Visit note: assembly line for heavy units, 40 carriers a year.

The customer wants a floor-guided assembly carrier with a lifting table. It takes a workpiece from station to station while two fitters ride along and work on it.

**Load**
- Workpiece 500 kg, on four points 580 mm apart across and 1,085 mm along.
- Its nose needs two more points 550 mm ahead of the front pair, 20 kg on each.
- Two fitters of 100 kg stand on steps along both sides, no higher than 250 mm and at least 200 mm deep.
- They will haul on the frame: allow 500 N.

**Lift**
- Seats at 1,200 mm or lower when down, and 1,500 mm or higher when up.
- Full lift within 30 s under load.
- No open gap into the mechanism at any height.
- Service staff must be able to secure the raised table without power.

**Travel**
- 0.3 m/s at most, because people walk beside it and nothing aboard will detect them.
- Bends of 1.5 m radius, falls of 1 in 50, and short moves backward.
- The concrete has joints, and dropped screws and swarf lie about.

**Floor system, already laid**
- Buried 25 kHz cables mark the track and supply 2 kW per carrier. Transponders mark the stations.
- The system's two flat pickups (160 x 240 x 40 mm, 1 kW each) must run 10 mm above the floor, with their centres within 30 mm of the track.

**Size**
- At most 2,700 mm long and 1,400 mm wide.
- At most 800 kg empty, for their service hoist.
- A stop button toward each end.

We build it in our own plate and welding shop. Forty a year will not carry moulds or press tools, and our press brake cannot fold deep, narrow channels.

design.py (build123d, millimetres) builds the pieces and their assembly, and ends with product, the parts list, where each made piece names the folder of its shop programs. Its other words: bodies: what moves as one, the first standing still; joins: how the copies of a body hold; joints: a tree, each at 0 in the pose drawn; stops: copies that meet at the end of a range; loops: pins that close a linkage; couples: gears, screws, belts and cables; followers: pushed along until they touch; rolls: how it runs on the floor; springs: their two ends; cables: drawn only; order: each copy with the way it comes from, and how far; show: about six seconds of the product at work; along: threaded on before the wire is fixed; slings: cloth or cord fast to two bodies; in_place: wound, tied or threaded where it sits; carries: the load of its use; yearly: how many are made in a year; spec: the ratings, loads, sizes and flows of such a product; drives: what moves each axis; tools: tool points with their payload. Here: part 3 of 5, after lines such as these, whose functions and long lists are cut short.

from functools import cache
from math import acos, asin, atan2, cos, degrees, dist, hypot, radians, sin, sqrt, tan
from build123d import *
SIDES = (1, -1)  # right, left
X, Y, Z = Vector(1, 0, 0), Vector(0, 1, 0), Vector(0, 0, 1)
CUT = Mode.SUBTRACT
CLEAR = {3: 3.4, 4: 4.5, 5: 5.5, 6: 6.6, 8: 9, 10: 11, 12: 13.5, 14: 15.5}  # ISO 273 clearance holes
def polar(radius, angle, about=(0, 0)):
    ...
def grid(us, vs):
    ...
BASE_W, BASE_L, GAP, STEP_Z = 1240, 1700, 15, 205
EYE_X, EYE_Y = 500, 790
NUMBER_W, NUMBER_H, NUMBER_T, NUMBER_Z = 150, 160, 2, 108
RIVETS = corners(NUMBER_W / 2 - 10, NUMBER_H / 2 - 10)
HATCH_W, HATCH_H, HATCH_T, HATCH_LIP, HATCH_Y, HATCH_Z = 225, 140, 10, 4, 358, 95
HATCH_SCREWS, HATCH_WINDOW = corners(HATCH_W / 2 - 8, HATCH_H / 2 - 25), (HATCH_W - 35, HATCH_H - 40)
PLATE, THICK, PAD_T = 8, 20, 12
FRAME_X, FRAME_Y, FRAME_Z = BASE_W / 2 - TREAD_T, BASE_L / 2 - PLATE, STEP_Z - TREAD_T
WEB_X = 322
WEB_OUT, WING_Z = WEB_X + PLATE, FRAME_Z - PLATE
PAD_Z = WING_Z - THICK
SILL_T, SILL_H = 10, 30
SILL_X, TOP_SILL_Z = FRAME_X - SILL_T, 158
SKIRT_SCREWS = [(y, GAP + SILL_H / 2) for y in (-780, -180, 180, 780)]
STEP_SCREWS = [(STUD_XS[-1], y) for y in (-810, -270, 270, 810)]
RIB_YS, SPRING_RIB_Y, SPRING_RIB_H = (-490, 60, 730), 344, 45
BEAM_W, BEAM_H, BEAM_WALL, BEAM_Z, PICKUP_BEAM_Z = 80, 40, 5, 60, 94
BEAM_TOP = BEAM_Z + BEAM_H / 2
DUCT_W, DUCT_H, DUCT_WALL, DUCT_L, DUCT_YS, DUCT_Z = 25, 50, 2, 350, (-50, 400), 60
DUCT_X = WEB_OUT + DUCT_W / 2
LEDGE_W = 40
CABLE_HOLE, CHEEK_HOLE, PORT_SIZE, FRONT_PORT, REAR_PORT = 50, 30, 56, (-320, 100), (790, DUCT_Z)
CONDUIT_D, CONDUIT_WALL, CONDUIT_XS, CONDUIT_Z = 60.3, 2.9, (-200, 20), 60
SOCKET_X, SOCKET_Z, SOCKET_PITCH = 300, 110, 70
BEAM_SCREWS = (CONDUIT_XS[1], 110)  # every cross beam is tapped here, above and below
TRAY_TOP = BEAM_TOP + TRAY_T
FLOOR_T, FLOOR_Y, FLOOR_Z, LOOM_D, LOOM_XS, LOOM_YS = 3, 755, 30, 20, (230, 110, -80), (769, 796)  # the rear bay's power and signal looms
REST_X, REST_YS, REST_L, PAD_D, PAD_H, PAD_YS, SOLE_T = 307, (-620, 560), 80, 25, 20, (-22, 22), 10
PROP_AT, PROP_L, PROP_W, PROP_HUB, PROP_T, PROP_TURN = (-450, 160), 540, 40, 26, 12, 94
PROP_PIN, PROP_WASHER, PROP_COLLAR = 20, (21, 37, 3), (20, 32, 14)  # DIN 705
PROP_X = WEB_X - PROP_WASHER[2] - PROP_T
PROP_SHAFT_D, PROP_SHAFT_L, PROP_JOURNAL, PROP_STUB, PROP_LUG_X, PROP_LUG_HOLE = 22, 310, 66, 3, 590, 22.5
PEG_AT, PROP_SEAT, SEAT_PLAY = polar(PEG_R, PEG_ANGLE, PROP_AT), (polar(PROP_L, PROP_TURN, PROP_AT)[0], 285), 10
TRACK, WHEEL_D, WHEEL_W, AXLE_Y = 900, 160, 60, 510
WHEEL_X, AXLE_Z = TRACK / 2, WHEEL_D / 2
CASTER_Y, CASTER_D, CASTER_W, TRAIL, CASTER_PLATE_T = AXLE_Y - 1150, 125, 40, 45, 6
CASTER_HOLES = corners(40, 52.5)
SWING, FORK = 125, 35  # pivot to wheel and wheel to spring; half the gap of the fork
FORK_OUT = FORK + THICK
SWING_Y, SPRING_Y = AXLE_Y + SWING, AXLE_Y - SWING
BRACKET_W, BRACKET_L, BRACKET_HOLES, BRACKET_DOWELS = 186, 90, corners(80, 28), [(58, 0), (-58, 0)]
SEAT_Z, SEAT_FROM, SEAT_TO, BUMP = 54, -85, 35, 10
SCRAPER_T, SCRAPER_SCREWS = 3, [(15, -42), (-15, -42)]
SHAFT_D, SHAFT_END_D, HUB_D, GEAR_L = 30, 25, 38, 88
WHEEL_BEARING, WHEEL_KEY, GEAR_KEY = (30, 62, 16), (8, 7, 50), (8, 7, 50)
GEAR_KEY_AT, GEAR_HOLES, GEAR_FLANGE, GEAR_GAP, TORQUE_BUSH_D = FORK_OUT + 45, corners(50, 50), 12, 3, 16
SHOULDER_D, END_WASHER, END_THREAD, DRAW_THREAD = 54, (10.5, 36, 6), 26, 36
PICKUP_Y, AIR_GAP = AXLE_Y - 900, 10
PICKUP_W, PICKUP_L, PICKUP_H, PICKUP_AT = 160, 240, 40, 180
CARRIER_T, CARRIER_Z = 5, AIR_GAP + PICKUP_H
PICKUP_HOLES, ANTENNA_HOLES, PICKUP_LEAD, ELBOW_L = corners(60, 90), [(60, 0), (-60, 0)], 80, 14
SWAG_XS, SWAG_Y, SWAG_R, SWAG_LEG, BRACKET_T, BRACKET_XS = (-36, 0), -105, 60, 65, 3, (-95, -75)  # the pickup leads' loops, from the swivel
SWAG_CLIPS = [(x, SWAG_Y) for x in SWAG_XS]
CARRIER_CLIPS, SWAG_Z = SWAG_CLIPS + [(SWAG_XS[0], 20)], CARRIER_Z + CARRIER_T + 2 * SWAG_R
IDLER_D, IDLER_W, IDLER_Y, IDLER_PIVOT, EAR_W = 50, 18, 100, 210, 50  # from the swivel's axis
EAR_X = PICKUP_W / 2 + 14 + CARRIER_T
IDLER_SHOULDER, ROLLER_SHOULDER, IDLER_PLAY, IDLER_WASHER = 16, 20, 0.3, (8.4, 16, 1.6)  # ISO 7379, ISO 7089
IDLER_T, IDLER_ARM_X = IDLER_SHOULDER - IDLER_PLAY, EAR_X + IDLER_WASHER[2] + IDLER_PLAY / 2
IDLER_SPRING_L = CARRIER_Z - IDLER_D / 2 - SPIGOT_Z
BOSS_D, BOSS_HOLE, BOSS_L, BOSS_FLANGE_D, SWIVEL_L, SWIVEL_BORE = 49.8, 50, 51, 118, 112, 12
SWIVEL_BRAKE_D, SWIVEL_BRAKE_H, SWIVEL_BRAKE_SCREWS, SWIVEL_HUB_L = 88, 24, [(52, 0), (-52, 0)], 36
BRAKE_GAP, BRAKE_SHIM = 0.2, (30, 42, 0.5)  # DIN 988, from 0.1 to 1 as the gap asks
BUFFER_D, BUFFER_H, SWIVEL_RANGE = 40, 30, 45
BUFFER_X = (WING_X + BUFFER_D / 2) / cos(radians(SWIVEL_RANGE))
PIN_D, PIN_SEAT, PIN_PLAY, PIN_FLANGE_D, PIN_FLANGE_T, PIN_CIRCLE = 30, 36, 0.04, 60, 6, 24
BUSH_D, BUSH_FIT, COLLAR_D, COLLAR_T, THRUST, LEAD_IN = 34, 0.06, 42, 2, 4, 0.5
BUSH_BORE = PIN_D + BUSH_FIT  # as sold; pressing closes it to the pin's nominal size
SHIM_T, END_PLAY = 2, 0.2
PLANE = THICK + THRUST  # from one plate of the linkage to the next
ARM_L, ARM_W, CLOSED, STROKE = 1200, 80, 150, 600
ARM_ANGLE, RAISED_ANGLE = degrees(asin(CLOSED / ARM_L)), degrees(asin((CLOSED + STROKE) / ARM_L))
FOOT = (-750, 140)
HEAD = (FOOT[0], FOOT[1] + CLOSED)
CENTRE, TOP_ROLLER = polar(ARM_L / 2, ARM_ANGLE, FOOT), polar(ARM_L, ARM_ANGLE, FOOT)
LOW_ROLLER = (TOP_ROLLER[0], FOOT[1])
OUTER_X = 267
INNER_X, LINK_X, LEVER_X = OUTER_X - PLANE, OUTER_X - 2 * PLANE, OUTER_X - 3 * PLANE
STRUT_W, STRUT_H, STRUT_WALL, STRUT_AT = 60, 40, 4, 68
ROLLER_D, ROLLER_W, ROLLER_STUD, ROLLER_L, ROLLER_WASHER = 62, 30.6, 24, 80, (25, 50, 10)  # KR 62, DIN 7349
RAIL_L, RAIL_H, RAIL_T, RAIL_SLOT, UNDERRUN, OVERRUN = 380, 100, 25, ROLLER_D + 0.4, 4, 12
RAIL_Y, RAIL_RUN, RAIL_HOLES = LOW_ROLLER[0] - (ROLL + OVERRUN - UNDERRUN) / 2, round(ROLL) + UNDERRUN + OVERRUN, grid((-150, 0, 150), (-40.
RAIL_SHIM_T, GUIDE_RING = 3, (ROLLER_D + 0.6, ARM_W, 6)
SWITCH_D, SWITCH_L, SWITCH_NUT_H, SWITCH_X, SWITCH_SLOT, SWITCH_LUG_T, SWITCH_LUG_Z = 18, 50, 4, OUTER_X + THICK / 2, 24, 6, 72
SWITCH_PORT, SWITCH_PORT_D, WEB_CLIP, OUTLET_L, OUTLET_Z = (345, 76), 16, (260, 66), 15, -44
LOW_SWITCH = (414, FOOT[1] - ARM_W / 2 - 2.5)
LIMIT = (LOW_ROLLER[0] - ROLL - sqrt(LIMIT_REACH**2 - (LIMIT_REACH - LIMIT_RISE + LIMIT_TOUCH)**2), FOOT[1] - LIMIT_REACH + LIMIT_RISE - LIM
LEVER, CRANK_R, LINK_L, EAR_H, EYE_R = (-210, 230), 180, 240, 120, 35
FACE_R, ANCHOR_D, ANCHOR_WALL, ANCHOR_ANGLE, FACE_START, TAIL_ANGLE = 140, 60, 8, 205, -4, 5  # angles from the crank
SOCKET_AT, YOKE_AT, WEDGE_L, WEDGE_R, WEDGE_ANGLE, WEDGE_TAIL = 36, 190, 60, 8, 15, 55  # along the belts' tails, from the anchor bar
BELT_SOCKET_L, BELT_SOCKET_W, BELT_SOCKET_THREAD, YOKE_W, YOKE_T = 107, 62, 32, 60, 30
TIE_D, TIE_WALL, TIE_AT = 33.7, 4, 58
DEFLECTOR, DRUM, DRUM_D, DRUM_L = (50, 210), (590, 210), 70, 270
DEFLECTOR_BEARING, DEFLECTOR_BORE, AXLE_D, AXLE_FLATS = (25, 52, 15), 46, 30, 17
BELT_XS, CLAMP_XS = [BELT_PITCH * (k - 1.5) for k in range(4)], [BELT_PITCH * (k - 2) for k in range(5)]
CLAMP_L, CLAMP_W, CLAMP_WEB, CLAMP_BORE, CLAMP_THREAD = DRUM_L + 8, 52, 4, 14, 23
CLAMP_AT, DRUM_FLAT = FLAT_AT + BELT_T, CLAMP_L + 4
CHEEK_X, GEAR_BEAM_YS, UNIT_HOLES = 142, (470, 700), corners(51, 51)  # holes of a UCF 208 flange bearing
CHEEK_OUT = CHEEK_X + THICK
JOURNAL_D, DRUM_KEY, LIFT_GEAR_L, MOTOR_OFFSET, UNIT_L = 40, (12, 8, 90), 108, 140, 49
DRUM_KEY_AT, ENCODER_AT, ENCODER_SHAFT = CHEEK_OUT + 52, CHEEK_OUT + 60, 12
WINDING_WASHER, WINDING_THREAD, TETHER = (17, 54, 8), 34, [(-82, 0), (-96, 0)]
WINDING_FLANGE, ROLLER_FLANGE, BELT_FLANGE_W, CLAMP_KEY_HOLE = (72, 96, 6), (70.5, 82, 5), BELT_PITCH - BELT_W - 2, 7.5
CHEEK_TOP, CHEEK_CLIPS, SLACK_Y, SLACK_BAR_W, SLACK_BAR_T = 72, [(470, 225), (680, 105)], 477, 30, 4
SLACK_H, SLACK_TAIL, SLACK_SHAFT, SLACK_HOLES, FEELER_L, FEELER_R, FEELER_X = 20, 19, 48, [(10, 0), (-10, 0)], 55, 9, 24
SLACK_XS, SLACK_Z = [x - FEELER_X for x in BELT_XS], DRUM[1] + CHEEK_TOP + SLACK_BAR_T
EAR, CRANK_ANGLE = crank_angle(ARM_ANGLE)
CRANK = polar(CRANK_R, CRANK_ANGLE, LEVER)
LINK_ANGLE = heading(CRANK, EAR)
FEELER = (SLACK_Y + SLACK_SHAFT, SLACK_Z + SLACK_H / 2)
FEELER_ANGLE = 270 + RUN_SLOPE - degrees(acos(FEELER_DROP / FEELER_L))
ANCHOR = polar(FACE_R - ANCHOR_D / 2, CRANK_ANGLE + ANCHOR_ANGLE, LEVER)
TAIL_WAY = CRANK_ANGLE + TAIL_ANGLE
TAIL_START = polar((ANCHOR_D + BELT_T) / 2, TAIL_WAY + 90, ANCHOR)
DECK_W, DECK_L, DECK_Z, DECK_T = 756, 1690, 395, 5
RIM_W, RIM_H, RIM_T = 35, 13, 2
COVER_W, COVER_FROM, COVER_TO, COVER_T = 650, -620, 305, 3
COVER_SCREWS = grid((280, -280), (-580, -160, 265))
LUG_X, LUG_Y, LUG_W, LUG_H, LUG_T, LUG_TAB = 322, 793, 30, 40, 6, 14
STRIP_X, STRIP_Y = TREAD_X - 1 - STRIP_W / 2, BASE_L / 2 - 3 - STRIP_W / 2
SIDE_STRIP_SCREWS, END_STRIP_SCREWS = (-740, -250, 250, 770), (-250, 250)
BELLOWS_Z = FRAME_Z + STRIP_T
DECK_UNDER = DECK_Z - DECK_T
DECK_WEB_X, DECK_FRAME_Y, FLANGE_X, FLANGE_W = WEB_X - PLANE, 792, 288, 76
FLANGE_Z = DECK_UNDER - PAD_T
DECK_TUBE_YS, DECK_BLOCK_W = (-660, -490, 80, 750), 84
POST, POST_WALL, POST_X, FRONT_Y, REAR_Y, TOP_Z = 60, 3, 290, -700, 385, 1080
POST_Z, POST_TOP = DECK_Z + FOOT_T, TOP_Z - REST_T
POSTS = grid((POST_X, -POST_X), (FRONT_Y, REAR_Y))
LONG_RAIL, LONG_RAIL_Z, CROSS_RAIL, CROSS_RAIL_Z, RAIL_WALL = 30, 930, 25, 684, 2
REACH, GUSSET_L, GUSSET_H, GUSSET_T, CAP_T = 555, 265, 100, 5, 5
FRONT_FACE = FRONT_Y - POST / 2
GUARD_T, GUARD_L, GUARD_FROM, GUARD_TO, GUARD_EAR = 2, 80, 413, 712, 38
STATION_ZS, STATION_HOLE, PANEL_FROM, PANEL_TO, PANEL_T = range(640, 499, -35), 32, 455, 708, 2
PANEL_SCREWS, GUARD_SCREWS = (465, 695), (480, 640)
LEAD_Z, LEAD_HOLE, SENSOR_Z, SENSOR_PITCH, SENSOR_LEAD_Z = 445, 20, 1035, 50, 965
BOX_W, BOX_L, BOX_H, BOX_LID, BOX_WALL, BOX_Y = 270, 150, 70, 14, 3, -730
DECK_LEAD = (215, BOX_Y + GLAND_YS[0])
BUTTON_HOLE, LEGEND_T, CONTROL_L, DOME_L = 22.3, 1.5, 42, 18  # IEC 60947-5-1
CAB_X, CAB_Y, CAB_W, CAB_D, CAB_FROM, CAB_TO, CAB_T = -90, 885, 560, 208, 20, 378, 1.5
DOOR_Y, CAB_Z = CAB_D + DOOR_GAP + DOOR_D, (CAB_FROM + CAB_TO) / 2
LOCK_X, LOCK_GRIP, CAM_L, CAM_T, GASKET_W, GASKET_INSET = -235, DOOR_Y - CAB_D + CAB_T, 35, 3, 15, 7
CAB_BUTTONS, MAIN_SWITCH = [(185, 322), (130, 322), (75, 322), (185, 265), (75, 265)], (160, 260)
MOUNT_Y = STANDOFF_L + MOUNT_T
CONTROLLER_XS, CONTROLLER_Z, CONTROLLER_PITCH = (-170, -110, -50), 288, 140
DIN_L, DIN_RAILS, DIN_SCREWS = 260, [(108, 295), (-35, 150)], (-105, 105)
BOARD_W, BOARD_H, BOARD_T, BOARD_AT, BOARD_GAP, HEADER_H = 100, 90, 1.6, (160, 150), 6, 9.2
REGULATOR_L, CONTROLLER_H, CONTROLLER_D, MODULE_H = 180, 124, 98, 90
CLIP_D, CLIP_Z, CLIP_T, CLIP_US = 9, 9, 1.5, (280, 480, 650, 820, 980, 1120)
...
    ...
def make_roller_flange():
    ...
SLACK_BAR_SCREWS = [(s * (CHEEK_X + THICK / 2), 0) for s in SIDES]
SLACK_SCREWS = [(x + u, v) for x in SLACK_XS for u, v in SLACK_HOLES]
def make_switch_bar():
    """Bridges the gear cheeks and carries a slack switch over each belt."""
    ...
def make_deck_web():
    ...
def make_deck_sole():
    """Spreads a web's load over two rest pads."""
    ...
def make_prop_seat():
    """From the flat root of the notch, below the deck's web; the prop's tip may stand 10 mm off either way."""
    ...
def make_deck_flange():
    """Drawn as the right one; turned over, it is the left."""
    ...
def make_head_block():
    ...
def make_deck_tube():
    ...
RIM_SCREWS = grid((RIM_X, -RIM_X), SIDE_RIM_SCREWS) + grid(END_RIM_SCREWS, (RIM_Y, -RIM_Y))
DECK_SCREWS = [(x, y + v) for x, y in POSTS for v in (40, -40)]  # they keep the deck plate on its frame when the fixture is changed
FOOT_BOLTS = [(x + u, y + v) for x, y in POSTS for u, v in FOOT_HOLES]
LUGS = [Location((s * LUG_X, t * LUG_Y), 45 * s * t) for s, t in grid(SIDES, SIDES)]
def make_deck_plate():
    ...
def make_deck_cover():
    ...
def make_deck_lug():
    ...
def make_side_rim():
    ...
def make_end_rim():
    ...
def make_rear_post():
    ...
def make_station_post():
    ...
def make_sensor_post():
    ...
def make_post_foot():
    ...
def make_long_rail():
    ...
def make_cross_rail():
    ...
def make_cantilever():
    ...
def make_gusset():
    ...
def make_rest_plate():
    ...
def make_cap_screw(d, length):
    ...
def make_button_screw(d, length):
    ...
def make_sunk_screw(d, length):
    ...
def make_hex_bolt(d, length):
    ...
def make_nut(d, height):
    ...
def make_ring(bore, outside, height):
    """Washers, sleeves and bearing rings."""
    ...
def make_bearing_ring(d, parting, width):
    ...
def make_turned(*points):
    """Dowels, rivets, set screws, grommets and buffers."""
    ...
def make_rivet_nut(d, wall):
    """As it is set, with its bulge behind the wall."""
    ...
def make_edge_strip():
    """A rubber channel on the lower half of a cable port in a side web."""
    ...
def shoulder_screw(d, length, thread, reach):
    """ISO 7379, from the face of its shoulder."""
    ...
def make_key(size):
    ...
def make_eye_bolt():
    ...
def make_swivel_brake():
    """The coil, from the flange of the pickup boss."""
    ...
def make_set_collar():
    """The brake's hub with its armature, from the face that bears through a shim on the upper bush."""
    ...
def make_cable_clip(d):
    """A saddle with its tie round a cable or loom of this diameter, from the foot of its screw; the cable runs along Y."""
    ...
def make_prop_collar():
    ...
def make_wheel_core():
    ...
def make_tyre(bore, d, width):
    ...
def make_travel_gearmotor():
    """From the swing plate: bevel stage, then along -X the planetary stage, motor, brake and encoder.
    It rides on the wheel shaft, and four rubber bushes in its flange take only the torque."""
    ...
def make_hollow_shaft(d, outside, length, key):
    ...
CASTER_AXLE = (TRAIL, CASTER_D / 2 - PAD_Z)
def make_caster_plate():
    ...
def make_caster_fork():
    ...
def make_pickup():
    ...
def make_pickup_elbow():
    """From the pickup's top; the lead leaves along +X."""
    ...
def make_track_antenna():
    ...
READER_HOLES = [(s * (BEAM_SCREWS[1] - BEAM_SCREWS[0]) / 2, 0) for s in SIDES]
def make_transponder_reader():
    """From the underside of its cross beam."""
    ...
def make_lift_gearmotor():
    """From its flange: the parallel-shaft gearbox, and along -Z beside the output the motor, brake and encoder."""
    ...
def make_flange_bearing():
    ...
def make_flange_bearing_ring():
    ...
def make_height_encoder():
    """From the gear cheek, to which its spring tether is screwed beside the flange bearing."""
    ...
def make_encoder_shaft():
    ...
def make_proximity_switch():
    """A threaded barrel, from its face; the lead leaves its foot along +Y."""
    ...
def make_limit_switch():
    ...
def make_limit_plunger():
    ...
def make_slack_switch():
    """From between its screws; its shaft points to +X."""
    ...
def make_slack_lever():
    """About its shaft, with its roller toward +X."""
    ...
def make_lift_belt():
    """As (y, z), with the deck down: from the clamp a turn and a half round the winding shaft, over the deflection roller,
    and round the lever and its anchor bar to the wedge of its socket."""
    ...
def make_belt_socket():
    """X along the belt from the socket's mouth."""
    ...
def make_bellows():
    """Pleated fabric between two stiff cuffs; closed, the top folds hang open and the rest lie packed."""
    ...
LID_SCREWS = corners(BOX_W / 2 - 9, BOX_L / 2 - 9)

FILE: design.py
def make_box_lid():
    with BuildPart() as lid:
        block(-BOX_W / 2 - 2, BOX_W / 2 + 2, -BOX_L / 2 - 2, BOX_L / 2 + 2, 2, BOX_LID, 5)
        fillet(lid.edges().group_by(Axis.Z)[-1], 3)
        block(2 - BOX_W / 2, BOX_W / 2 - 2, 2 - BOX_L / 2, BOX_L / 2 - 2, 0, 2, 3)
        block(18 - BOX_W / 2, BOX_W / 2 - 18, 5 - BOX_L / 2, BOX_L / 2 - 5, 0, BOX_LID - 2, 3, CUT)
        spin((0, BOX_LID), (34, BOX_LID), (28, BOX_LID + 2), (0, BOX_LID + 2))
        rods(CLEAR[4], 0, BOX_LID, LID_SCREWS, mode=CUT)
        rods(8, BOX_LID - 4, BOX_LID, LID_SCREWS, mode=CUT)
    return lid.part


def stem(length=CONTROL_L):
    """Behind the panel: the M22 x 1.5 stem of a control, and the barrel with its contacts and terminals."""
    spin((0, 0), (22, 0), (22, -13), (20, -13), (20, -length), (0, -length))


def make_push_button():
    with BuildPart() as button:
        stem()
        spin((0, 0), (29, 0), (29, 9), (27, 11), (23, 11), (23, 9), (21, 9), (21, 12), (0, 12))
    return button.part


def make_stop_button():
    with BuildPart() as button:
        stem()
        spin((0, 0), (29, 0), (29, 8), (20, 10), (20, 16), (30, 17), (30, 23), (22, 27), (0, 28))
    return button.part


def make_selector():
    with BuildPart() as switch:
        stem()
        spin((0, 0), (29, 0), (29, 11), (20, 11), (20, 15), (0, 15))
        block(-3, 3, -12, 12, 11, 26, 2)
    return switch.part


def make_switch_plate():
    with BuildPart() as plate:
        block(-32, 32, -32, 32, 0, 11, 5)
        rods(22, -13, 0)
        rods(8.1, -13, 11, mode=CUT)
        rods(14, -6, -2, mode=CUT)
    return plate.part


def make_switch_handle():
    with BuildPart() as handle:
        spin((0, -30), (8, -30), (8, -5.9), (13.9, -5.9), (13.9, -2.1), (8, -2.1), (8, 11.1), (45, 11.1), (45, 15), (0, 15))
        block(-6, 6, -25, 25, 11.1, 34, 2)
    return handle.part


def make_main_switch():
    with BuildPart() as switch:
        rods(30, 0, 12)
        block(-25, 25, -28, 28, 12, 42, 2)
        rods(22, 0, 12, mode=CUT)
        rods(8.1, 12, 30, mode=CUT)
    return switch.part


def make_dome():
    with BuildPart() as dome:
        stem(DOME_L)
        spin((0, 0), (76, 0), (76, 4), (54, 9), (54, 13), (0, 13))
        with Locations((0, 0, 13)):
            Sphere(26, arc_size1=0, align=(Align.CENTER, Align.CENTER, Align.MIN))
    return dome.part


def make_legend():
    with BuildPart() as legend:
        with BuildSketch():
            disc(14.5)
            panel(-14.5, 14.5, 0, 36)
            holes(BUTTON_HOLE, [(0, 0)])
        extrude(amount=LEGEND_T)
    return legend.part


def make_load_sensor():
    spots = [(0, s * SENSOR_PITCH / 2) for s in SIDES]
    with BuildPart() as sensor:
        block(-17, 17, -35, 35, 0, 38, 4)
        rods(CLEAR[5], 0, 38, spots, mode=CUT)
        rods(10, 12, 38, spots, mode=CUT)
    return sensor.part


def make_service_socket():
    with BuildPart() as socket:
        block(-19, 19, -42, 42, 0, 4, 5)
        block(-17, 17, -28, 28, 4, 26, 5)
        rods(CLEAR[4], 0, 4, [(0, s * SOCKET_PITCH / 2) for s in SIDES], mode=CUT)
    return socket.part


def finned_case(w, h, depth, fins, base, screws, d, plugs):
    """A power unit on a screwed base plate, with cooling fins on its front; a plug is its place, way and diameter."""
    with BuildPart() as case:
        block(-base[0] / 2, base[0] / 2, -base[1] / 2, base[1] / 2, 0, 3, 2)
        block(-w / 2, w / 2, -h / 2, h / 2, 3, depth - 12, 2)
        with BuildSketch(Plane.XY.offset(depth - 12)):
            with GridLocations((w - 8) / (fins - 1), 0, fins, 1):
                Rectangle(3, h - 8)
        extrude(amount=12)
        for at, way, size in plugs:
            rods(size, 0, PLUG_L, plane=Plane(at, z_dir=way))
        rods(CLEAR[d], 0, 3, screws, mode=CUT)
    return case.part


def make_regulator():
    return finned_case(REGULATOR_L, 120, 80, 12, (REGULATOR_L, 158), REGULATOR_HOLES, 6,
                       [((-REGULATOR_L / 2, REGULATOR_AT[1] - PORT_Z, z), -X, 15) for z in PICKUP_PLUGS] + [((REGULATOR_L / 2, REGULATOR_AT[1] - LINK_Z, DUCT_W / 2 + 0.5), X, 19)])


def make_brake_resistor():
    return finned_case(RESISTOR_L, 30, 34, 9, (REGULATOR_L, 30), [(u, 0) for u, v in REGULATOR_HOLES if v > 0], 6, [((RESISTOR_L / 2, 0, RESISTOR_PLUG), X, 8)])


def make_motor_controller():
    """With the keyed plugs in their sockets, which all face the door."""
    with BuildPart() as case:
        block(-25, 25, -76, 76, 0, 3, 2)
        block(-25, 25, -CONTROLLER_H / 2, CONTROLLER_H / 2, 3, CONTROLLER_D, 2)
        with BuildSketch(Plane.XZ):  # cooling fins on both sides
            with Locations((0, CONTROLLER_D / 2)), GridLocations(50, 12, 2, 6):
                Rectangle(12, 8)
        extrude(amount=CONTROLLER_H / 2, both=True, mode=CUT)
        rods(15, CONTROLLER_D, CONTROLLER_D + CONTROLLER_PLUG_L, CONTROLLER_PLUGS.values())
        rods(CLEAR[4], 0, 3, [(0, s * CONTROLLER_PITCH / 2) for s in SIDES], mode=CUT)
    return case.part


def make_din_rail():
    """EN 60715 TH 35-7.5."""
    with BuildPart() as rail:
        block(-DIN_L / 2, DIN_L / 2, -13.5, 13.5, 0, 7.5)
        block(-DIN_L / 2, DIN_L / 2, -17.5, 17.5, 6.5, 7.5)
        block(-DIN_L / 2, DIN_L / 2, -12.5, 12.5, 1, 7.5, mode=CUT)
        rods(CLEAR[4], 0, 1, [(u, 0) for u in DIN_SCREWS], mode=CUT)
    return rail.part


def make_rail_module(width, depth):
    """A device that snaps on the rail, with a row of terminals above and below its nose."""
    with BuildPart() as module:
        block(-width / 2, width / 2, -MODULE_H / 2, MODULE_H / 2, 4, depth - 16)
        block(-width / 2, width / 2, -24, 24, depth - 16, depth)
        with BuildSketch(Plane.YZ):
            half = [(18, 4), (16.9, 6.2), (16.9, 6.5), (17.5, 6.5), (17.5, 7.5)]
            shape(*half, *[(-u, v) for u, v in half[::-1]])
            for s in SIDES:
                panel(s * 19, s * 21, 4, 22)
        extrude(amount=width / 2, both=True, mode=CUT)
        with BuildSketch(Plane.XY.offset(depth - 16)):
            with GridLocations(9, 70, int(width / 9), 2):
                Circle(2.5)
        extrude(amount=-4, mode=CUT)
    return module.part


# Places

def on(point, way, x_dir=None):
    return Plane(origin=point, x_dir=x_dir, z_dir=way).location


def axial(at=(0, 0), angle=0, x=0):
    """For what is drawn as (y, z), with its Z across the carrier."""
    return on((x, *at), X, Y) * Rot(0, 0, angle)


def pair(x, thickness, at=(0, 0), angle=0):
    """Such a plate on the right and on the left, with its inner face at x."""
    return [axial(at, angle, x), axial(at, angle, -x - thickness)]


def outward(s, x, at):
    return on((s * x, *at), s * X, Y)


def upright(y, s=1, x=0, z=0):
    """For what is drawn as (x, z); its thickness runs forward from y, or back if s is -1 and it is turned round."""
    return on((x, y, z), -s * Y, s * X)


def inward(x, y, z):
    """On a post, with X toward the middle of the carrier."""
    return Pos(x, y, z) * Rot(0, 0, 180 * (x > 0))


def spread(place, spots, z=0):
    return [place * Pos(u, v, z) for u, v in spots]


def on_arm(u, x=OUTER_X + THICK / 2, over=ARM_W / 2 + CLIP_Z):
    """Along the upper edge of the right outer arm, from its head."""
    return x, *polar(over, 90 - ARM_ANGLE, polar(u, -ARM_ANGLE, HEAD))


def hub(s, along=0):
    return outward(s, WHEEL_X + along, (AXLE_Y, AXLE_Z))


def cabinet_face(x, y, z):
    return on((CAB_X + x, CAB_Y + y, z), Y, -X)


def pivot(face, out, at, angle):
    return on((face, *at), out * X, (0, *polar(1, angle)))


def key_in(key, shaft_d, z):
    return Pos(0, shaft_d / 2 - key[1] + 3, z)


FLIP = Rot(180, 0, 0)
CABINET, CARRIER = Pos(CAB_X, CAB_Y, 0), Pos(0, PICKUP_Y, CARRIER_Z)
WINDER, TAILS = axial(DRUM, 90), axial(TAIL_START, TAIL_WAY)
CLAMP, YOKE_SEATS = WINDER * on((0, 0, 0), Y, Z), [TAILS * on((YOKE_AT, 0, x), X) for x in BELT_XS]
BEARING_UNIT, GEAR_UNIT = outward(-1, CHEEK_OUT, DRUM), outward(1, CHEEK_OUT, DRUM)
CASTERS = [Pos(s * WHEEL_X, CASTER_Y, PAD_Z) for s in SIDES]
STATION, GUARD = axial((FRONT_Y, 0), x=POST_X + POST / 2), axial((FRONT_Y, 0), x=POST_X - POST / 2 - GUARD_T)
HATCH, DECK_BOX = axial((HATCH_Y, HATCH_Z), x=BASE_W / 2), Pos(0, BOX_Y, DECK_Z)
LOAD_SENSOR, SOCKET = axial((FRONT_Y, SENSOR_Z), x=POST / 2 - POST_X), upright(BASE_L / 2, -1, SOCKET_X, SOCKET_Z)
BOARD = cabinet_face(BOARD_AT[0], MOUNT_Y + BOARD_GAP, BOARD_AT[1])
BOSS_TOP = PICKUP_BEAM_Z + BEAM_H / 2 + PLATE
BOSS_Z = BOSS_TOP - BOSS_L
COLLAR = Pos(0, PICKUP_Y, BOSS_TOP + COLLAR_T + BRAKE_SHIM[2])  # the carrier hangs on it; its set screw sets the pickups' air gap
STATION_SEATS = [on((POST_X + POST / 2 + PANEL_T, FRONT_Y, z), X, -Z) for z in STATION_ZS]
CABINET_SEATS = [on((CAB_X - CAB_W / 2, CAB_Y + y, z), -X, -Y) for y, z in CAB_BUTTONS]
KNOBS = [seat * Pos(0, 0, LEGEND_T) for seat in STATION_SEATS + CABINET_SEATS]
ISOLATOR = on((CAB_X + CAB_W / 2, CAB_Y + MAIN_SWITCH[0], MAIN_SWITCH[1]), X, Y)

LOW_SEAT, LIMIT_SEAT, SWITCH_BAR = Pos(SWITCH_X, *LOW_SWITCH) * Rot(0, 0, 180), Pos(SWITCH_X, *LIMIT), Pos(0, SLACK_Y, SLACK_Z)
# A set screw pushes each flange over until its bore lies on the barrel
WINDING_FLANGES, ROLLER_FLANGES = [[place * Pos((bore - DRUM_D) / 2, 0, x) for x in CLAMP_XS] for place, (bore, _, _) in ((WINDER, WINDING_FLANGE), (axial(DEFLECTOR, 90), ROLLER_FLANGE))]
RAIL_SEATS = [(WEB_X, (RAIL_Y, FOOT[1])), (DECK_WEB_X, (RAIL_Y, HEAD[1]))]
TRACK_ROLLERS = [outward(s, x + THICK, at) for x, at in ((OUTER_X, LOW_ROLLER), (INNER_X, TOP_ROLLER)) for s in SIDES]
BUFFERS = [Pos(s * BUFFER_X, PICKUP_Y, PICKUP_BEAM_Z - BEAM_H / 2) * FLIP for s in SIDES]
POST_NUTS = [STATION * Pos(0, z) for z in PANEL_SCREWS] + [GUARD * Pos(0, z, GUARD_T) * FLIP for z in GUARD_SCREWS] + [LOAD_SENSOR * Pos(0, s * SENSOR_PITCH / 2) for s in SIDES]
IDLER_PIVOTS = [outward(s, EAR_X + IDLER_WASHER[2], (PICKUP_Y + IDLER_PIVOT, IDLER_D / 2)) for s in SIDES]
IDLERS = [outward(s, IDLER_ARM_X + IDLER_T, (PICKUP_Y + IDLER_Y, IDLER_D / 2)) for s in SIDES]
IDLER_SEATS = spread(CARRIER, SPIGOTS, -IDLER_SPRING_L)
SWIVEL_BRAKE, READER = Pos(0, PICKUP_Y, BOSS_TOP), Pos(sum(BEAM_SCREWS) / 2, GEAR_BEAM_YS[1], BEAM_Z - BEAM_H / 2) * FLIP
ELBOWS = [CARRIER * Pos(0, s * PICKUP_LEAD) * Rot(0, 0, angle) for s, angle in zip(SIDES, (225, 270))]
PROP_COLLARS, LOCK = [outward(s, WEB_OUT + END_PLAY, PROP_AT) for s in SIDES], cabinet_face(LOCK_X, DOOR_Y, CAB_Z)
ENTRIES = [cabinet_face(x - CAB_X, CAB_T, CONDUIT_Z) for x in CONDUIT_XS]
RESTS = [Pos(s * REST_X, y) for s, y in grid(SIDES, REST_YS)]
CLIPS = [*[Pos(CONDUIT_XS[1], y, z) for y, z in zip(GEAR_BEAM_YS, (TRAY_TOP, BEAM_TOP))],
         *[Pos(x, PICKUP_Y + y, SWAG_Z) * Rot(0, 0, 180) for x, y in SWAG_CLIPS],
         *[outward(-1, CHEEK_OUT, at) * Rot(0, 0, angle) for at, angle in zip(CHEEK_CLIPS, (0, 90))], on((WEB_X, *WEB_CLIP), -X, Z),
         *[Pos(spot) * Rot(-ARM_ANGLE, 0, 0) for spot in (*[on_arm(u, over=ARM_W / 2) for u in CLIP_US], on_arm(STRUT_AT, DECK_LEAD[0], STRUT_H / 2))],
         Pos(on_arm(DROP_U, DROP_X, DROP_CLIP)) * Rot(-ARM_ANGLE - 90, 0, 0)]
LEAD_CLIPS = [spot * Rot(0, 0, 180) for spot in spread(CARRIER, CARRIER_CLIPS, CARRIER_T)]
LOOM_SEATS = [spot * Rot(0, 0, 90) for spot in spread(Pos(0, 0, FLOOR_Z), LOOM_CLIPS)]

# Each pivot: the place of its pin's flange, the body that the pin is screwed to, and the piece that holds its bush
PIVOTS = [(pivot(s * (face + out * SHIM_T), s * out, at, angle), body, f"{piece}-{k}") for face, out, at, angle, body, piece in (
    (OUTER_X + THICK, 1, FOOT, 90, "chassis", "Inner arm"),
    (OUTER_X + THICK, 1, CENTRE, -ARM_ANGLE, "outer arms", "Inner arm"),
    (OUTER_X + THICK + PLANE, 1, HEAD, 90, "deck", "Outer arm"),
    (LEVER_X, -1, LEVER, CRANK_ANGLE, "lever", "Lever cheek"),
    (LEVER_X, -1, CRANK, CRANK_ANGLE, "lever", "Link"),
    (LINK_X, -1, EAR, LINK_ANGLE, "links", "Inner arm")) for k, s in enumerate(SIDES, 1)]
PIVOTS += [(pivot(s * WHEEL_X + t * (FORK_OUT + SHIM_T), t, (SWING_Y, AXLE_Z), 180), f"{name} swing arm", f"Bracket lug-{k}")
           for k, ((s, name), t) in enumerate(grid(zip(SIDES, ("right", "left")), SIDES), 1)]
# The devices on the cabinet's rails: rail, place along it, width and depth
MODULES = {"Converter": (0, -102, 45, 100), "Breaker": (0, -60, 36, 95), "Contactor": (0, -18, 45, 85), "Safety relay": (0, 65, 22.5, 105), "Radio": (0, 94, 30, 90),
           "Terminal block": (1, -96, 66, 55), "PLC": (1, -17, 90, 80), "Branch fuses": (1, 56, 54, 70), "Fuse block": (1, 106.5, 45, 70)}


def module(name, shift=0):
    rail, along, width, depth = MODULES[name]
    return cabinet_face(DIN_RAILS[rail][0] + along + shift, MOUNT_Y, DIN_RAILS[rail][1]) * make_rail_module(width, depth)


def copies(piece, places):
    return [place * piece for place in places]


if __name__ == "__main__":
    both = grid(SIDES, SIDES)
    bush = make_turned((BUSH_BORE, COLLAR_T), (BUSH_D - 1, COLLAR_T), (BUSH_D + BUSH_FIT, COLLAR_T + 1), (BUSH_D + BUSH_FIT, THICK), (COLLAR_D, THICK),
                       (COLLAR_D, THICK + COLLAR_T), (BUSH_BORE + 1, THICK + COLLAR_T), (BUSH_BORE, THICK + COLLAR_T - LEAD_IN))
    stud = make_turned((0, ROLLER_W - ROLLER_L), (ROLLER_STUD, ROLLER_W - ROLLER_L), (ROLLER_STUD, 0), (44, 0), (44, 2), (38, 2), (38, ROLLER_W - 2),
                       (44, ROLLER_W - 2), (44, ROLLER_W), (0, ROLLER_W))
    roller = make_turned((44.2, 0.8), (ROLLER_D, 0.8), (ROLLER_D, ROLLER_W - 0.8), (44.2, ROLLER_W - 0.8), (44.2, ROLLER_W - 2.05), (38.05, ROLLER_W - 2.05), (38.05, 2.05),
                         (44.2, 2.05))
    idler = make_turned((10.05, 0.2), (18, 0.2), (18, 1), (IDLER_D, 1), (IDLER_D, IDLER_W + 1), (18, IDLER_W + 1), (18, ROLLER_SHOULDER - 0.2), (10.05, ROLLER_SHOULDER - 0.2))
    grommet = lambda t, d=LEAD_HOLE: make_turned((d - 4, 2), (d + 6, 2), (d + 6, 0), (d, 0), (d, -t), (d + 3, -t), (d + 3, -t - 1.5), (d - 4, -t - 1.5))
    buffer = lambda d, h, thread, length: make_turned((0, -length), (thread, -length), (thread, 0), (d, 0), (d, h), (0, h))
    set_screw = lambda d, length: make_turned((0, -length), (d, -length), (d, 0), (0, 0))
    push_button, dome = make_push_button(), make_dome()
    assembly = Compound(children=[
        *copies(make_side_web(), pair(WEB_X, PLATE)),  # Side web
        upright(-FRAME_Y) * make_front_plate(),  # Front plate-1
        upright(BASE_L / 2) * make_rear_plate(),  # Rear plate-1
        Pos(0, 0, WING_Z) * make_right_wing_plate(),  # Right wing plate-1
        Pos(0, 0, WING_Z) * make_left_wing_plate(),  # Left wing plate-1
        *copies(make_rib(), [upright(y + s * PLATE / 2, s) for s, y in grid(SIDES, RIB_YS)]),  # Rib
        *copies(make_sill(), pair(SILL_X, SILL_T, (0, GAP + SILL_H / 2))),  # Sill
        *copies(make_top_sill(), pair(SILL_X, SILL_T)),  # Top sill
        *copies(make_spring_rib(), [upright(SPRING_RIB_Y + s * PLATE / 2, s) for s in SIDES]),  # Spring rib
        *copies(make_end_ledge(), [Pos(0, s * (FRAME_Y - LEDGE_W / 2), WING_Z) * Rot(0, 0, 90 - 90 * s) for s in SIDES]),  # End ledge
        *copies(make_cross_beam(), [axial((y, BEAM_Z), x=-WEB_X) for y in (FOOT[0], DEFLECTOR[0], *GEAR_BEAM_YS)]),  # Cross beam
        axial((PICKUP_Y, PICKUP_BEAM_Z), x=-WEB_X) * make_pickup_beam(),  # Pickup beam-1
        Pos(0, PICKUP_Y, BOSS_Z) * make_pickup_boss(),  # Pickup boss-1
        *copies(make_caster_pad(), CASTERS),  # Caster pad
        *copies(make_drive_pad(), [Pos(s * WHEEL_X, SWING_Y, PAD_Z) for s in SIDES]),  # Drive pad
        *copies(make_eye_pad(), [Pos(s * EYE_X, t * EYE_Y, PAD_Z) for s, t in both]),  # Eye pad
        *copies(make_rest_block(), [rest * Pos(0, 0, PAD_Z) for rest in RESTS]),  # Rest block
        *copies(make_prop_lug(), pair(PROP_LUG_X, PLATE, PROP_AT)),  # Prop lug
        *copies(make_switch_lug(), [Pos(SWITCH_X, y, SWITCH_LUG_Z) for y in (LOW_SWITCH[0], LIMIT[0] + SWITCH_SLOT / 2)]),  # Switch lug
        Pos(0, 0, FLOOR_Z - FLOOR_T) * make_bay_floor(),  # Bay floor-1
        *copies(make_foot_block(), pair(OUTER_X, THICK, FOOT)),  # Foot block
        *copies(make_lever_cheek(), pair(LINK_X, THICK)),  # Lever cheek
        *copies(make_gear_cheek(), pair(CHEEK_X, THICK, DRUM)),  # Gear cheek
        *copies(make_cabinet_brace(), [Pos(CAB_X, 0, 0) * place for place in pair(CAB_W / 2 - PLATE, PLATE)]),  # Cabinet brace
        *copies(make_cabinet_bar(), [upright(CAB_Y - PLATE / 2 - s * PLATE / 2, -s, CAB_X + s * CAB_W / 2) for s in SIDES]),  # Cabinet bar
        *copies(make_conduit(), [upright(CAB_Y, 1, x, CONDUIT_Z) for x in CONDUIT_XS]),  # Conduit
        *copies(grommet(PLATE, CABLE_HOLE), [upright(FRAME_Y, 1, x, CONDUIT_Z) for x in CONDUIT_XS]),  # Chassis grommet
        outward(1, WEB_OUT, SWITCH_PORT) * grommet(PLATE, SWITCH_PORT_D),  # Web grommet-1
        *copies(make_cable_duct(), [upright(y + DUCT_L, 1, s * DUCT_X, DUCT_Z) for s, y in grid(SIDES, DUCT_YS)]),  # Cable duct
        *copies(make_edge_strip(), [pair(WEB_X, PLATE, port)[k] for k, port in grid((0, 1), (FRONT_PORT, REAR_PORT))]),  # Edge strip
        *copies(grommet(THICK, CHEEK_HOLE), [outward(s, LINK_X + THICK, FRONT_PORT) for s in SIDES]),  # Cheek grommet
        Pos(0, 0, BEAM_TOP) * make_cable_tray(),  # Cable tray-1
        *copies(make_button_screw(5, 8), spread(Pos(0, 0, TRAY_TOP), [spot for spot in TRAY_SCREWS if spot != (CONDUIT_XS[1], GEAR_BEAM_YS[0])])),  # Tray screw
        READER * make_transponder_reader(),  # Transponder reader-1
        *copies(make_cap_screw(5, 16), spread(READER, READER_HOLES, 10)),  # Reader screw

        Pos(0, 0, 0) * make_right_tread(),  # Right tread-1
        Rot(0, 0, 180) * make_left_tread(),  # Left tread-1
        *copies(make_button_screw(6, 12), [Pos(s * x, y, STEP_Z) for s, (x, y) in grid(SIDES, STEP_SCREWS)]),  # Step screw
        *copies(make_button_screw(6, 12), [outward(s, BASE_W / 2, at) for s, at in grid(SIDES, SKIRT_SCREWS)]),  # Skirt screw
        HATCH * make_hatch_grille(),  # Hatch grille-1
        *copies(make_button_screw(4, 12), spread(HATCH, HATCH_SCREWS, HATCH_T - 3)),  # Hatch screw
        upright(-BASE_L / 2, z=NUMBER_Z) * make_number_plate(),  # Number plate-1
        *copies(make_turned((0, 2.4), (4.5, 1.7), (7, 0), (4, 0), (4, -10), (7, -10), (4.5, -11.7), (0, -12.4)),
                spread(upright(-BASE_L / 2, z=NUMBER_Z), RIVETS, NUMBER_T)),  # Rivet
        *copies(make_eye_bolt(), [Pos(s * EYE_X, t * EYE_Y, FRAME_Z) * Rot(0, 0, 45) for s, t in both]),  # Eye bolt
        *copies(make_side_strip(), [Pos(s * STRIP_X, 0, FRAME_Z) * Rot(0, 0, 90) for s in SIDES]),  # Side strip
        *copies(make_end_strip(), [Pos(0, s * STRIP_Y, FRAME_Z) for s in SIDES]),  # End strip
        *copies(make_sunk_screw(6, 16), spread(Pos(0, 0, BELLOWS_Z), grid((STRIP_X, -STRIP_X), SIDE_STRIP_SCREWS) + grid(END_STRIP_SCREWS, (STRIP_Y, -STRIP_Y)))),  # Strip screw
        Pos(0, 0, BELLOWS_Z) * make_bellows(),  # Bellows-1

        *copies(make_bracket_plate(), [Pos(s * WHEEL_X, SWING_Y, PAD_Z - THICK) for s in SIDES]),  # Bracket plate
        *copies(make_bracket_lug(), [Pos(s * WHEEL_X, 0, 0) * place for s in SIDES for place in pair(FORK - PLANE, THICK, (SWING_Y, AXLE_Z))]),  # Bracket lug
        *copies(make_cap_screw(12, 35), [Pos(s * WHEEL_X + u, SWING_Y + v, PAD_Z - THICK) * FLIP for s, (u, v) in grid(SIDES, BRACKET_HOLES)]),  # Bracket screw
        *copies(make_turned((0, 0), (6.4, 0), (8, 0.8), (8, 29.2), (6.4, 30), (0, 30)),
                [Pos(s * WHEEL_X + u, SWING_Y + v, WING_Z - 30) for s, (u, v) in grid(SIDES, BRACKET_DOWELS)]),  # Bracket dowel
        *copies(make_swing_plate(), [on((s * (WHEEL_X + t * FORK), AXLE_Y, AXLE_Z), s * t * X, Y) for s, t in both]),  # Swing plate
        *copies(make_spring_seat(), [Pos(s * WHEEL_X, SPRING_Y, SEAT_Z) for s in SIDES]),  # Spring seat
        *copies(make_scraper(), [Pos(s * WHEEL_X, SPRING_Y, SEAT_Z - SCRAPER_T) for s in SIDES]),  # Scraper
        *copies(make_cap_screw(6, 12), [Pos(s * WHEEL_X + u, SPRING_Y + v, SEAT_Z - SCRAPER_T) * FLIP for s, (u, v) in grid(SIDES, SCRAPER_SCREWS)]),  # Scraper screw
        *copies(make_spring_post(), [Pos(s * WHEEL_X, SPRING_Y, SEAT_Z) for s in SIDES]),  # Spring post
        *copies(make_sunk_screw(10, 25), [Pos(s * WHEEL_X, SPRING_Y, FRAME_Z) for s in SIDES]),  # Post screw
        *copies(make_wheel_spring(), [Pos(s * WHEEL_X, SPRING_Y, SEAT_Z + PAD_T) for s in SIDES]),  # Wheel spring
        *copies(make_end_washer(), [Pos(s * WHEEL_X, SPRING_Y, SEAT_Z) * FLIP for s in SIDES] + [hub(s, FORK_OUT + GEAR_L) for s in SIDES]),  # End washer
        *copies(make_hex_bolt(10, 35), [Pos(s * WHEEL_X, SPRING_Y, SEAT_Z - END_WASHER[2]) * FLIP for s in SIDES]),  # Spring bolt
        *copies(make_hex_bolt(10, 25), [hub(s, FORK_OUT + GEAR_L + END_WASHER[2]) for s in SIDES]),  # End bolt
        *copies(make_wheel_shaft(), [hub(s) for s in SIDES]),  # Wheel shaft
        *copies(make_wheel_core(), [hub(s) for s in SIDES]),  # Wheel core
        *copies(make_tyre(WHEEL_D - 26, WHEEL_D, WHEEL_W), [hub(s) for s in SIDES]),  # Wheel tyre
        *copies(make_key(WHEEL_KEY), [hub(s) * key_in(*seat) for s in SIDES for seat in ((WHEEL_KEY, SHAFT_D, 0), (GEAR_KEY, SHAFT_END_D, GEAR_KEY_AT))]),  # Wheel key
        *copies(make_wheel_spacer(), [hub(s, t * WHEEL_W / 2) * Rot(90 - 90 * t, 0, 0) for s, t in both]),  # Wheel spacer
        *copies(make_bearing_ring(WHEEL_BEARING[0], 40.2, WHEEL_BEARING[2]), [hub(s, t * FORK_OUT) * Rot(90 + 90 * t, 0, 0) for s, t in both]),  # Wheel bearing inner ring
        *copies(make_bearing_ring(WHEEL_BEARING[1], 40.2, WHEEL_BEARING[2]), [hub(s, t * FORK_OUT) * Rot(90 + 90 * t, 0, 0) for s, t in both]),  # Wheel bearing outer ring
        *copies(make_travel_gearmotor(), [hub(s, FORK_OUT) for s in SIDES]),  # Travel gearmotor
        *copies(make_hollow_shaft(SHAFT_END_D, HUB_D, GEAR_L, GEAR_KEY), [hub(s, FORK_OUT) for s in SIDES]),  # Travel output
        *copies(make_ring(8.4, TORQUE_BUSH_D, GEAR_FLANGE), [place for s in SIDES for place in spread(hub(s, FORK_OUT), GEAR_HOLES)]),  # Torque bush
        *copies(make_cap_screw(8, 25), [place for s in SIDES for place in spread(hub(s, FORK_OUT), GEAR_HOLES, GEAR_FLANGE)]),  # Gearmotor screw
        *copies(make_caster_plate(), CASTERS),  # Caster plate
        *copies(make_caster_fork(), CASTERS),  # Caster fork
        *copies(make_tyre(20.05, CASTER_D, CASTER_W), [place * axial(CASTER_AXLE) for place in CASTERS]),  # Caster wheel
        *copies(make_cap_screw(10, 20), [spot * FLIP for place in CASTERS for spot in spread(place, CASTER_HOLES, -CASTER_PLATE_T)]),  # Caster screw

        CARRIER * make_pickup_carrier(),  # Pickup carrier-1
        CARRIER * make_swivel_pin(),  # Swivel pin-1
        *copies(make_pickup(), [Pos(0, PICKUP_Y + s * PICKUP_AT, AIR_GAP) * Rot(0, 0, 90 - 90 * s) for s in SIDES]),  # Pickup
        *copies(make_pickup_elbow(), ELBOWS),  # Pickup elbow
        Pos(0, PICKUP_Y, AIR_GAP) * make_track_antenna(),  # Track antenna-1
        *copies(make_sunk_screw(5, 12), spread(CARRIER, pin_screws() + PICKUP_SCREWS + ANTENNA_HOLES, CARRIER_T)),  # Carrier screw
        *copies(make_idler_arm(), pair(IDLER_ARM_X, IDLER_T, (PICKUP_Y + IDLER_PIVOT, IDLER_D / 2))),  # Idler arm
        *copies(make_idler_spring(), IDLER_SEATS),  # Idler spring
        *copies(make_cap_screw(6, 8), IDLER_SEATS + [spot * FLIP for spot in spread(CARRIER, SPIGOTS)]),  # Spigot screw
        *copies(idler, IDLERS),  # Idle roller
        *copies(shoulder_screw(10, ROLLER_SHOULDER, 8, 13), IDLERS),  # Idler screw
        *copies(shoulder_screw(10, IDLER_SHOULDER, 8, 13), IDLER_PIVOTS),  # Idler pivot
        *copies(make_ring(*IDLER_WASHER), [place * Pos(0, 0, -z) * FLIP for z in (0, IDLER_WASHER[2] + CARRIER_T) for place in IDLER_PIVOTS]),  # Idler washer
        *copies(make_nut(8, 4), [place * Pos(0, 0, -2 * IDLER_WASHER[2] - CARRIER_T) * FLIP for place in IDLER_PIVOTS]),  # Idler nut
        *copies(bush, [Pos(0, PICKUP_Y, BOSS_Z + THICK) * FLIP, Pos(0, PICKUP_Y, BOSS_TOP - THICK)]),  # Swivel bush
        COLLAR * FLIP * make_ring(*BRAKE_SHIM),  # Brake shim-1
        COLLAR * make_set_collar(),  # Set collar-1
        COLLAR * on(((PIN_D - PIN_PLAY) / 2 + 8, 0, SWIVEL_HUB_L - 6), X) * set_screw(8, 8),  # Collar screw-1
        SWIVEL_BRAKE * make_swivel_brake(),  # Swivel brake-1
        *copies(make_cap_screw(5, 10), spread(SWIVEL_BRAKE, SWIVEL_BRAKE_SCREWS, 4)),  # Brake screw
        *copies(make_rivet_nut(8, BEAM_WALL), BUFFERS),  # Buffer nut
        *copies(buffer(BUFFER_D, BUFFER_H, 8, 23), BUFFERS),  # Swing buffer
        Pos(0, PICKUP_Y, SWAG_Z - BRACKET_T) * make_loop_bracket(),  # Loop bracket-1
        *copies(make_cap_screw(5, 10), [upright(PICKUP_Y - BEAM_W / 2 - BRACKET_T, 1, x, PICKUP_BEAM_Z) for x in BRACKET_XS]),  # Loop screw

        *copies(make_pivot_pin(), [place for place, _, _ in PIVOTS]),  # Pivot pin
        *copies(bush, [place * Pos(0, 0, -SHIM_T - PLANE - THICK) for place, _, _ in PIVOTS]),  # Pivot bush
        *copies(make_shim(), [place * Pos(0, 0, -SHIM_T) for place, _, _ in PIVOTS]),  # Shim
        *copies(make_cap_screw(6, 20), [spot for place, _, _ in PIVOTS for spot in spread(place, pin_screws(), PIN_FLANGE_T)]),  # Pin screw
        *copies(make_inner_arm(), pair(INNER_X, THICK, FOOT, ARM_ANGLE)),  # Inner arm
        *copies(make_outer_arm(), pair(OUTER_X, THICK, HEAD, -ARM_ANGLE)),  # Outer arm
        *copies(make_inner_strut(), [axial(polar(u, ARM_ANGLE, FOOT), ARM_ANGLE, -INNER_X) for u in (STRUT_AT, ARM_L - STRUT_AT)]),  # Inner strut
        *copies(make_outer_strut(), [axial(polar(u, -ARM_ANGLE, HEAD), -ARM_ANGLE, -OUTER_X) for u in (STRUT_AT, ARM_L - STRUT_AT)]),  # Outer strut
        *copies(stud, TRACK_ROLLERS),  # Roller stud
        *copies(roller, TRACK_ROLLERS),  # Track roller
        *copies(make_ring(*ROLLER_WASHER), [place * Pos(0, 0, -THICK) * FLIP for place in TRACK_ROLLERS]),  # Roller washer
        *copies(make_nut(ROLLER_STUD, 12), [place * Pos(0, 0, -THICK - ROLLER_WASHER[2]) * FLIP for place in TRACK_ROLLERS]),  # Roller nut
        *copies(make_guide_ring(), [place * Pos(0, 0, 0.5) for place in TRACK_ROLLERS]),  # Guide ring
        *copies(make_guide_rail(), [place for x, at in RAIL_SEATS for place in pair(x - RAIL_SHIM_T - RAIL_T, RAIL_T, at)]),  # Guide rail
        *copies(make_rail_shim(), [place for x, at in RAIL_SEATS for place in pair(x - RAIL_SHIM_T, RAIL_SHIM_T, at)]),  # Rail shim
        *copies(make_cap_screw(8, 30), [outward(s, x + PLATE, (y + u, z + v)) for x, (y, z) in RAIL_SEATS for s, (u, v) in grid(SIDES, RAIL_HOLES)]),  # Rail screw
        *copies(buffer(PAD_D, PAD_H, 8, 16), [rest * Pos(0, v, WING_Z) for rest, v in grid(RESTS, PAD_YS)]),  # Rest pad
        *copies(make_service_prop(), pair(PROP_X, PROP_T, PROP_AT)),  # Service prop
        *copies(make_prop_shaft(), [outward(s, PROP_X - PROP_STUB, PROP_AT) for s in SIDES]),  # Prop shaft
        *copies(make_cap_screw(6, 35), [Pos(s * (PROP_X + PROP_T / 2), PROP_AT[0], PROP_AT[1] + PROP_HUB) for s in SIDES]),  # Prop screw
        *copies(make_ring(*PROP_WASHER), [outward(s, PROP_X + PROP_T, PROP_AT) for s in SIDES]),  # Prop washer
        *copies(make_prop_collar(), PROP_COLLARS),  # Prop collar
        *copies(set_screw(6, 8), [place * on(((PROP_PIN - 0.05) / 2 + 8, 0, PROP_COLLAR[2] / 2), X) for place in PROP_COLLARS]),  # Prop set screw
        *copies(make_cap_screw(12, 20), [outward(s, WEB_X, PEG_AT) * FLIP for s in SIDES]),  # Prop peg
        *copies(make_nut(12, 10.8), [outward(s, WEB_OUT, PEG_AT) for s in SIDES]),  # Peg nut
        *copies(make_lever_plate(), pair(LEVER_X, THICK, LEVER, CRANK_ANGLE)),  # Lever plate
        axial(LEVER, CRANK_ANGLE, -LEVER_X) * make_lever_face(),  # Lever face-1
        axial(ANCHOR, CRANK_ANGLE + ANCHOR_ANGLE - 90, -LEVER_X) * make_anchor_bar(),  # Anchor bar-1
        TAILS * Pos(YOKE_AT, 0, -LEVER_X) * make_belt_yoke(),  # Belt yoke-1
        *copies(make_belt_socket(), [TAILS * Pos(SOCKET_AT, 0, x) for x in BELT_XS]),  # Belt socket
        *copies(make_hex_bolt(12, 100), [seat * Pos(0, 0, YOKE_W / 2) for seat in YOKE_SEATS]),  # Belt bolt
        *copies(make_nut(12, 6), [seat * Pos(0, 0, -YOKE_W / 2) * FLIP for seat in YOKE_SEATS]),  # Belt nut
        *copies(make_link(), pair(LINK_X, THICK, CRANK, LINK_ANGLE)),  # Link
        axial(polar(LINK_L - TIE_AT, LINK_ANGLE, CRANK), x=-LINK_X) * make_link_tie(),  # Link tie-1
        axial(DEFLECTOR) * make_deflection_roller(),  # Deflection roller-1
        axial(DEFLECTOR) * make_roller_axle(),  # Roller axle-1

        *copies(make_ring(DEFLECTOR_BEARING[0], 33.6, DEFLECTOR_BEARING[2]), [outward(s, DEFLECTOR_SEAT, DEFLECTOR) for s in SIDES]),  # Roller bearing inner ring
        *copies(make_ring(33.7, *DEFLECTOR_BEARING[1:]), [outward(s, DEFLECTOR_SEAT, DEFLECTOR) for s in SIDES]),  # Roller bearing outer ring
        *copies(make_cap_screw(8, 35), [Pos(s * (LINK_X + THICK / 2), DEFLECTOR[0], DEFLECTOR[1] + AXLE_FLATS / 2) for s in SIDES]),  # Axle screw
        WINDER * make_winding_shaft(),  # Winding shaft-1
        WINDER * key_in(DRUM_KEY, JOURNAL_D, DRUM_KEY_AT) * make_key(DRUM_KEY),  # Winding key-1
        GEAR_UNIT * make_lift_gearmotor(),  # Lift gearmotor-1
        WINDER * Pos(0, 0, CHEEK_OUT) * make_hollow_shaft(JOURNAL_D, 56, LIFT_GEAR_L, DRUM_KEY),  # Lift output-1
        GEAR_UNIT * Pos(0, 0, LIFT_GEAR_L) * make_winding_washer(),  # Winding washer-1
        GEAR_UNIT * Pos(0, 0, LIFT_GEAR_L + WINDING_WASHER[2]) * make_hex_bolt(16, 35),  # Winding bolt-1
        *copies(make_hex_bolt(14, 35), [spot * FLIP for spot in spread(GEAR_UNIT, UNIT_HOLES, -THICK)]),  # Gearbox bolt
        BEARING_UNIT * make_flange_bearing(),  # Flange bearing-1
        BEARING_UNIT * make_flange_bearing_ring(),  # Flange bearing ring-1
        BEARING_UNIT * on((JOURNAL_D / 2 + 6, 0, UNIT_L - 6), X) * set_screw(6, 6),  # Bearing set screw-1
        *copies(make_hex_bolt(14, 50), [spot * FLIP for spot in spread(BEARING_UNIT, UNIT_HOLES, -THICK)]),  # Bearing bolt
        *copies(make_nut(14, 12.8), spread(BEARING_UNIT, UNIT_HOLES, 15)),  # Bearing nut
        BEARING_UNIT * make_height_encoder(),  # Height encoder-1
        BEARING_UNIT * make_encoder_shaft(),  # Encoder shaft-1
        BEARING_UNIT * on((ENCODER_SHAFT / 2 + 5, 0, ENCODER_AT - CHEEK_OUT - 4), X) * set_screw(4, 5),  # Encoder set screw-1
        *copies(make_cap_screw(4, 10), spread(BEARING_UNIT, TETHER, 1.5)),  # Tether screw
        *copies(make_lift_belt(), [axial(x=x) for x in BELT_XS]),  # Lift belt
        CLAMP * make_belt_clamp(),  # Belt clamp-1
        *copies(make_cap_screw(8, 25), [CLAMP * Pos(x, 0, CLAMP_AT + CLAMP_WEB) for x in CLAMP_XS]),  # Clamp screw
        *copies(make_winding_flange(), WINDING_FLANGES),  # Winding flange
        *copies(set_screw(6, 12), [WINDER * on((DRUM_D / 2 + 12, 0, x), X) for x in CLAMP_XS]),  # Winding set screw
        *copies(make_roller_flange(), ROLLER_FLANGES),  # Roller flange
        *copies(set_screw(5, 6), [Pos(x, DEFLECTOR[0], DEFLECTOR[1] + DRUM_D / 2 + 6) for x in CLAMP_XS]),  # Roller set screw
        SWITCH_BAR * Pos(0, 0, -SLACK_BAR_T) * make_switch_bar(),  # Switch bar-1
        *copies(make_cap_screw(6, 12), spread(SWITCH_BAR, SLACK_BAR_SCREWS)),  # Bar screw
        *copies(make_slack_switch(), [SWITCH_BAR * Pos(x, 0) for x in SLACK_XS]),  # Slack switch
        *copies(make_slack_lever(), [axial(FEELER, FEELER_ANGLE, x) for x in SLACK_XS]),  # Slack lever
        *copies(make_cap_screw(4, 25), spread(SWITCH_BAR, SLACK_SCREWS, SLACK_H)),  # Switch screw
        LOW_SEAT * make_proximity_switch(),  # Proximity switch-1
        LIMIT_SEAT * make_limit_switch(),  # Limit switch-1
        LIMIT_SEAT * make_limit_plunger(),  # Limit plunger-1
        *copies(make_nut(SWITCH_D, SWITCH_NUT_H), [Pos(SWITCH_X, y, SWITCH_LUG_Z + z) for z in (-SWITCH_NUT_H, SWITCH_LUG_T) for y, _ in (LOW_SWITCH, LIMIT)]),  # Switch nut
        *copies(make_cable_clip(CLIP_D), CLIPS + LEAD_CLIPS),  # Cable clip
        *copies(make_cable_clip(LOOM_D), LOOM_SEATS),  # Loom clip
        *copies(make_button_screw(5, 8), [place * Pos(0, 0, CLIP_T) for place in CLIPS]),  # Clip screw
        *copies(make_button_screw(5, 6), [place * Pos(0, 0, CLIP_T) for place in LEAD_CLIPS + LOOM_SEATS]),  # Saddle screw

        *copies(make_deck_web(), pair(DECK_WEB_X, PLATE)),  # Deck web
        *copies(make_deck_sole(), [rest * Pos(0, 0, WING_Z + PAD_H) for rest in RESTS]),  # Deck sole
        *copies(make_prop_seat(), pair(DECK_WEB_X + PLATE, THICK, PROP_SEAT)),  # Prop seat
        *copies(make_deck_flange(), [Pos(0, 0, FLANGE_Z), Pos(0, 0, DECK_UNDER) * Rot(0, 180, 0)]),  # Deck flange
        *copies(make_head_block(), pair(OUTER_X + PLANE, THICK, HEAD)),  # Head block
        *copies(make_deck_tube(), [axial((y, FLANGE_Z - STRUT_H / 2), x=-DECK_WEB_X) for y in DECK_TUBE_YS]),  # Deck tube
        Pos(0, 0, DECK_UNDER) * make_deck_plate(),  # Deck plate-1
        *copies(make_sunk_screw(5, 12), spread(Pos(0, 0, DECK_Z), DECK_SCREWS)),  # Deck screw
        *copies(make_deck_lug(), [place * upright(LUG_T / 2, z=DECK_Z) for place in LUGS]),  # Deck lug
        Pos(0, 0, DECK_Z) * make_deck_cover(),  # Deck cover-1
        *copies(make_button_screw(6, 16), spread(Pos(0, 0, DECK_Z + COVER_T), COVER_SCREWS)),  # Cover screw
        *copies(make_side_rim(), [Pos(s * DECK_W / 2, 0, DECK_Z) * Rot(0, 0, 90 * s) for s in SIDES]),  # Side rim
        *copies(make_end_rim(), [Pos(0, s * DECK_L / 2, DECK_Z) * Rot(0, 0, 90 + 90 * s) for s in SIDES]),  # End rim
        *copies(make_button_screw(4, 6), spread(Pos(0, 0, DECK_Z + RIM_T), RIM_SCREWS)),  # Rim screw

        *copies(make_post_foot(), spread(Pos(0, 0, DECK_Z), POSTS)),  # Post foot
        *copies(make_cap_screw(10, 25), spread(Pos(0, 0, POST_Z), FOOT_BOLTS)),  # Foot bolt
        Pos(POST_X, FRONT_Y, POST_Z) * make_station_post(),  # Station post-1
        Pos(-POST_X, FRONT_Y, POST_Z) * make_sensor_post(),  # Sensor post-1
        *copies(make_rear_post(), [Pos(s * POST_X, REAR_Y, POST_Z) for s in SIDES]),  # Rear post
        *copies(make_long_rail(), [upright(REAR_Y - POST / 2, 1, s * POST_X, LONG_RAIL_Z) for s in SIDES]),  # Long rail
        *copies(make_cross_rail(), [axial((y, CROSS_RAIL_Z), x=POST / 2 - POST_X) for y in (FRONT_Y, REAR_Y)]),  # Cross rail
        *copies(make_cantilever(), [upright(FRONT_FACE, 1, s * POST_X, POST_TOP - POST / 2) for s in SIDES]),  # Cantilever
        *copies(make_gusset(), [Pos(s * POST_X, 0, 0) * place for s in SIDES for place in pair(POST / 2 - GUSSET_T - 2, GUSSET_T, (FRONT_FACE, POST_TOP - POST))]),  # Gusset
        *copies(make_rest_plate(), [inward(x, y, POST_TOP) for x, y in POSTS]),  # Rest plate
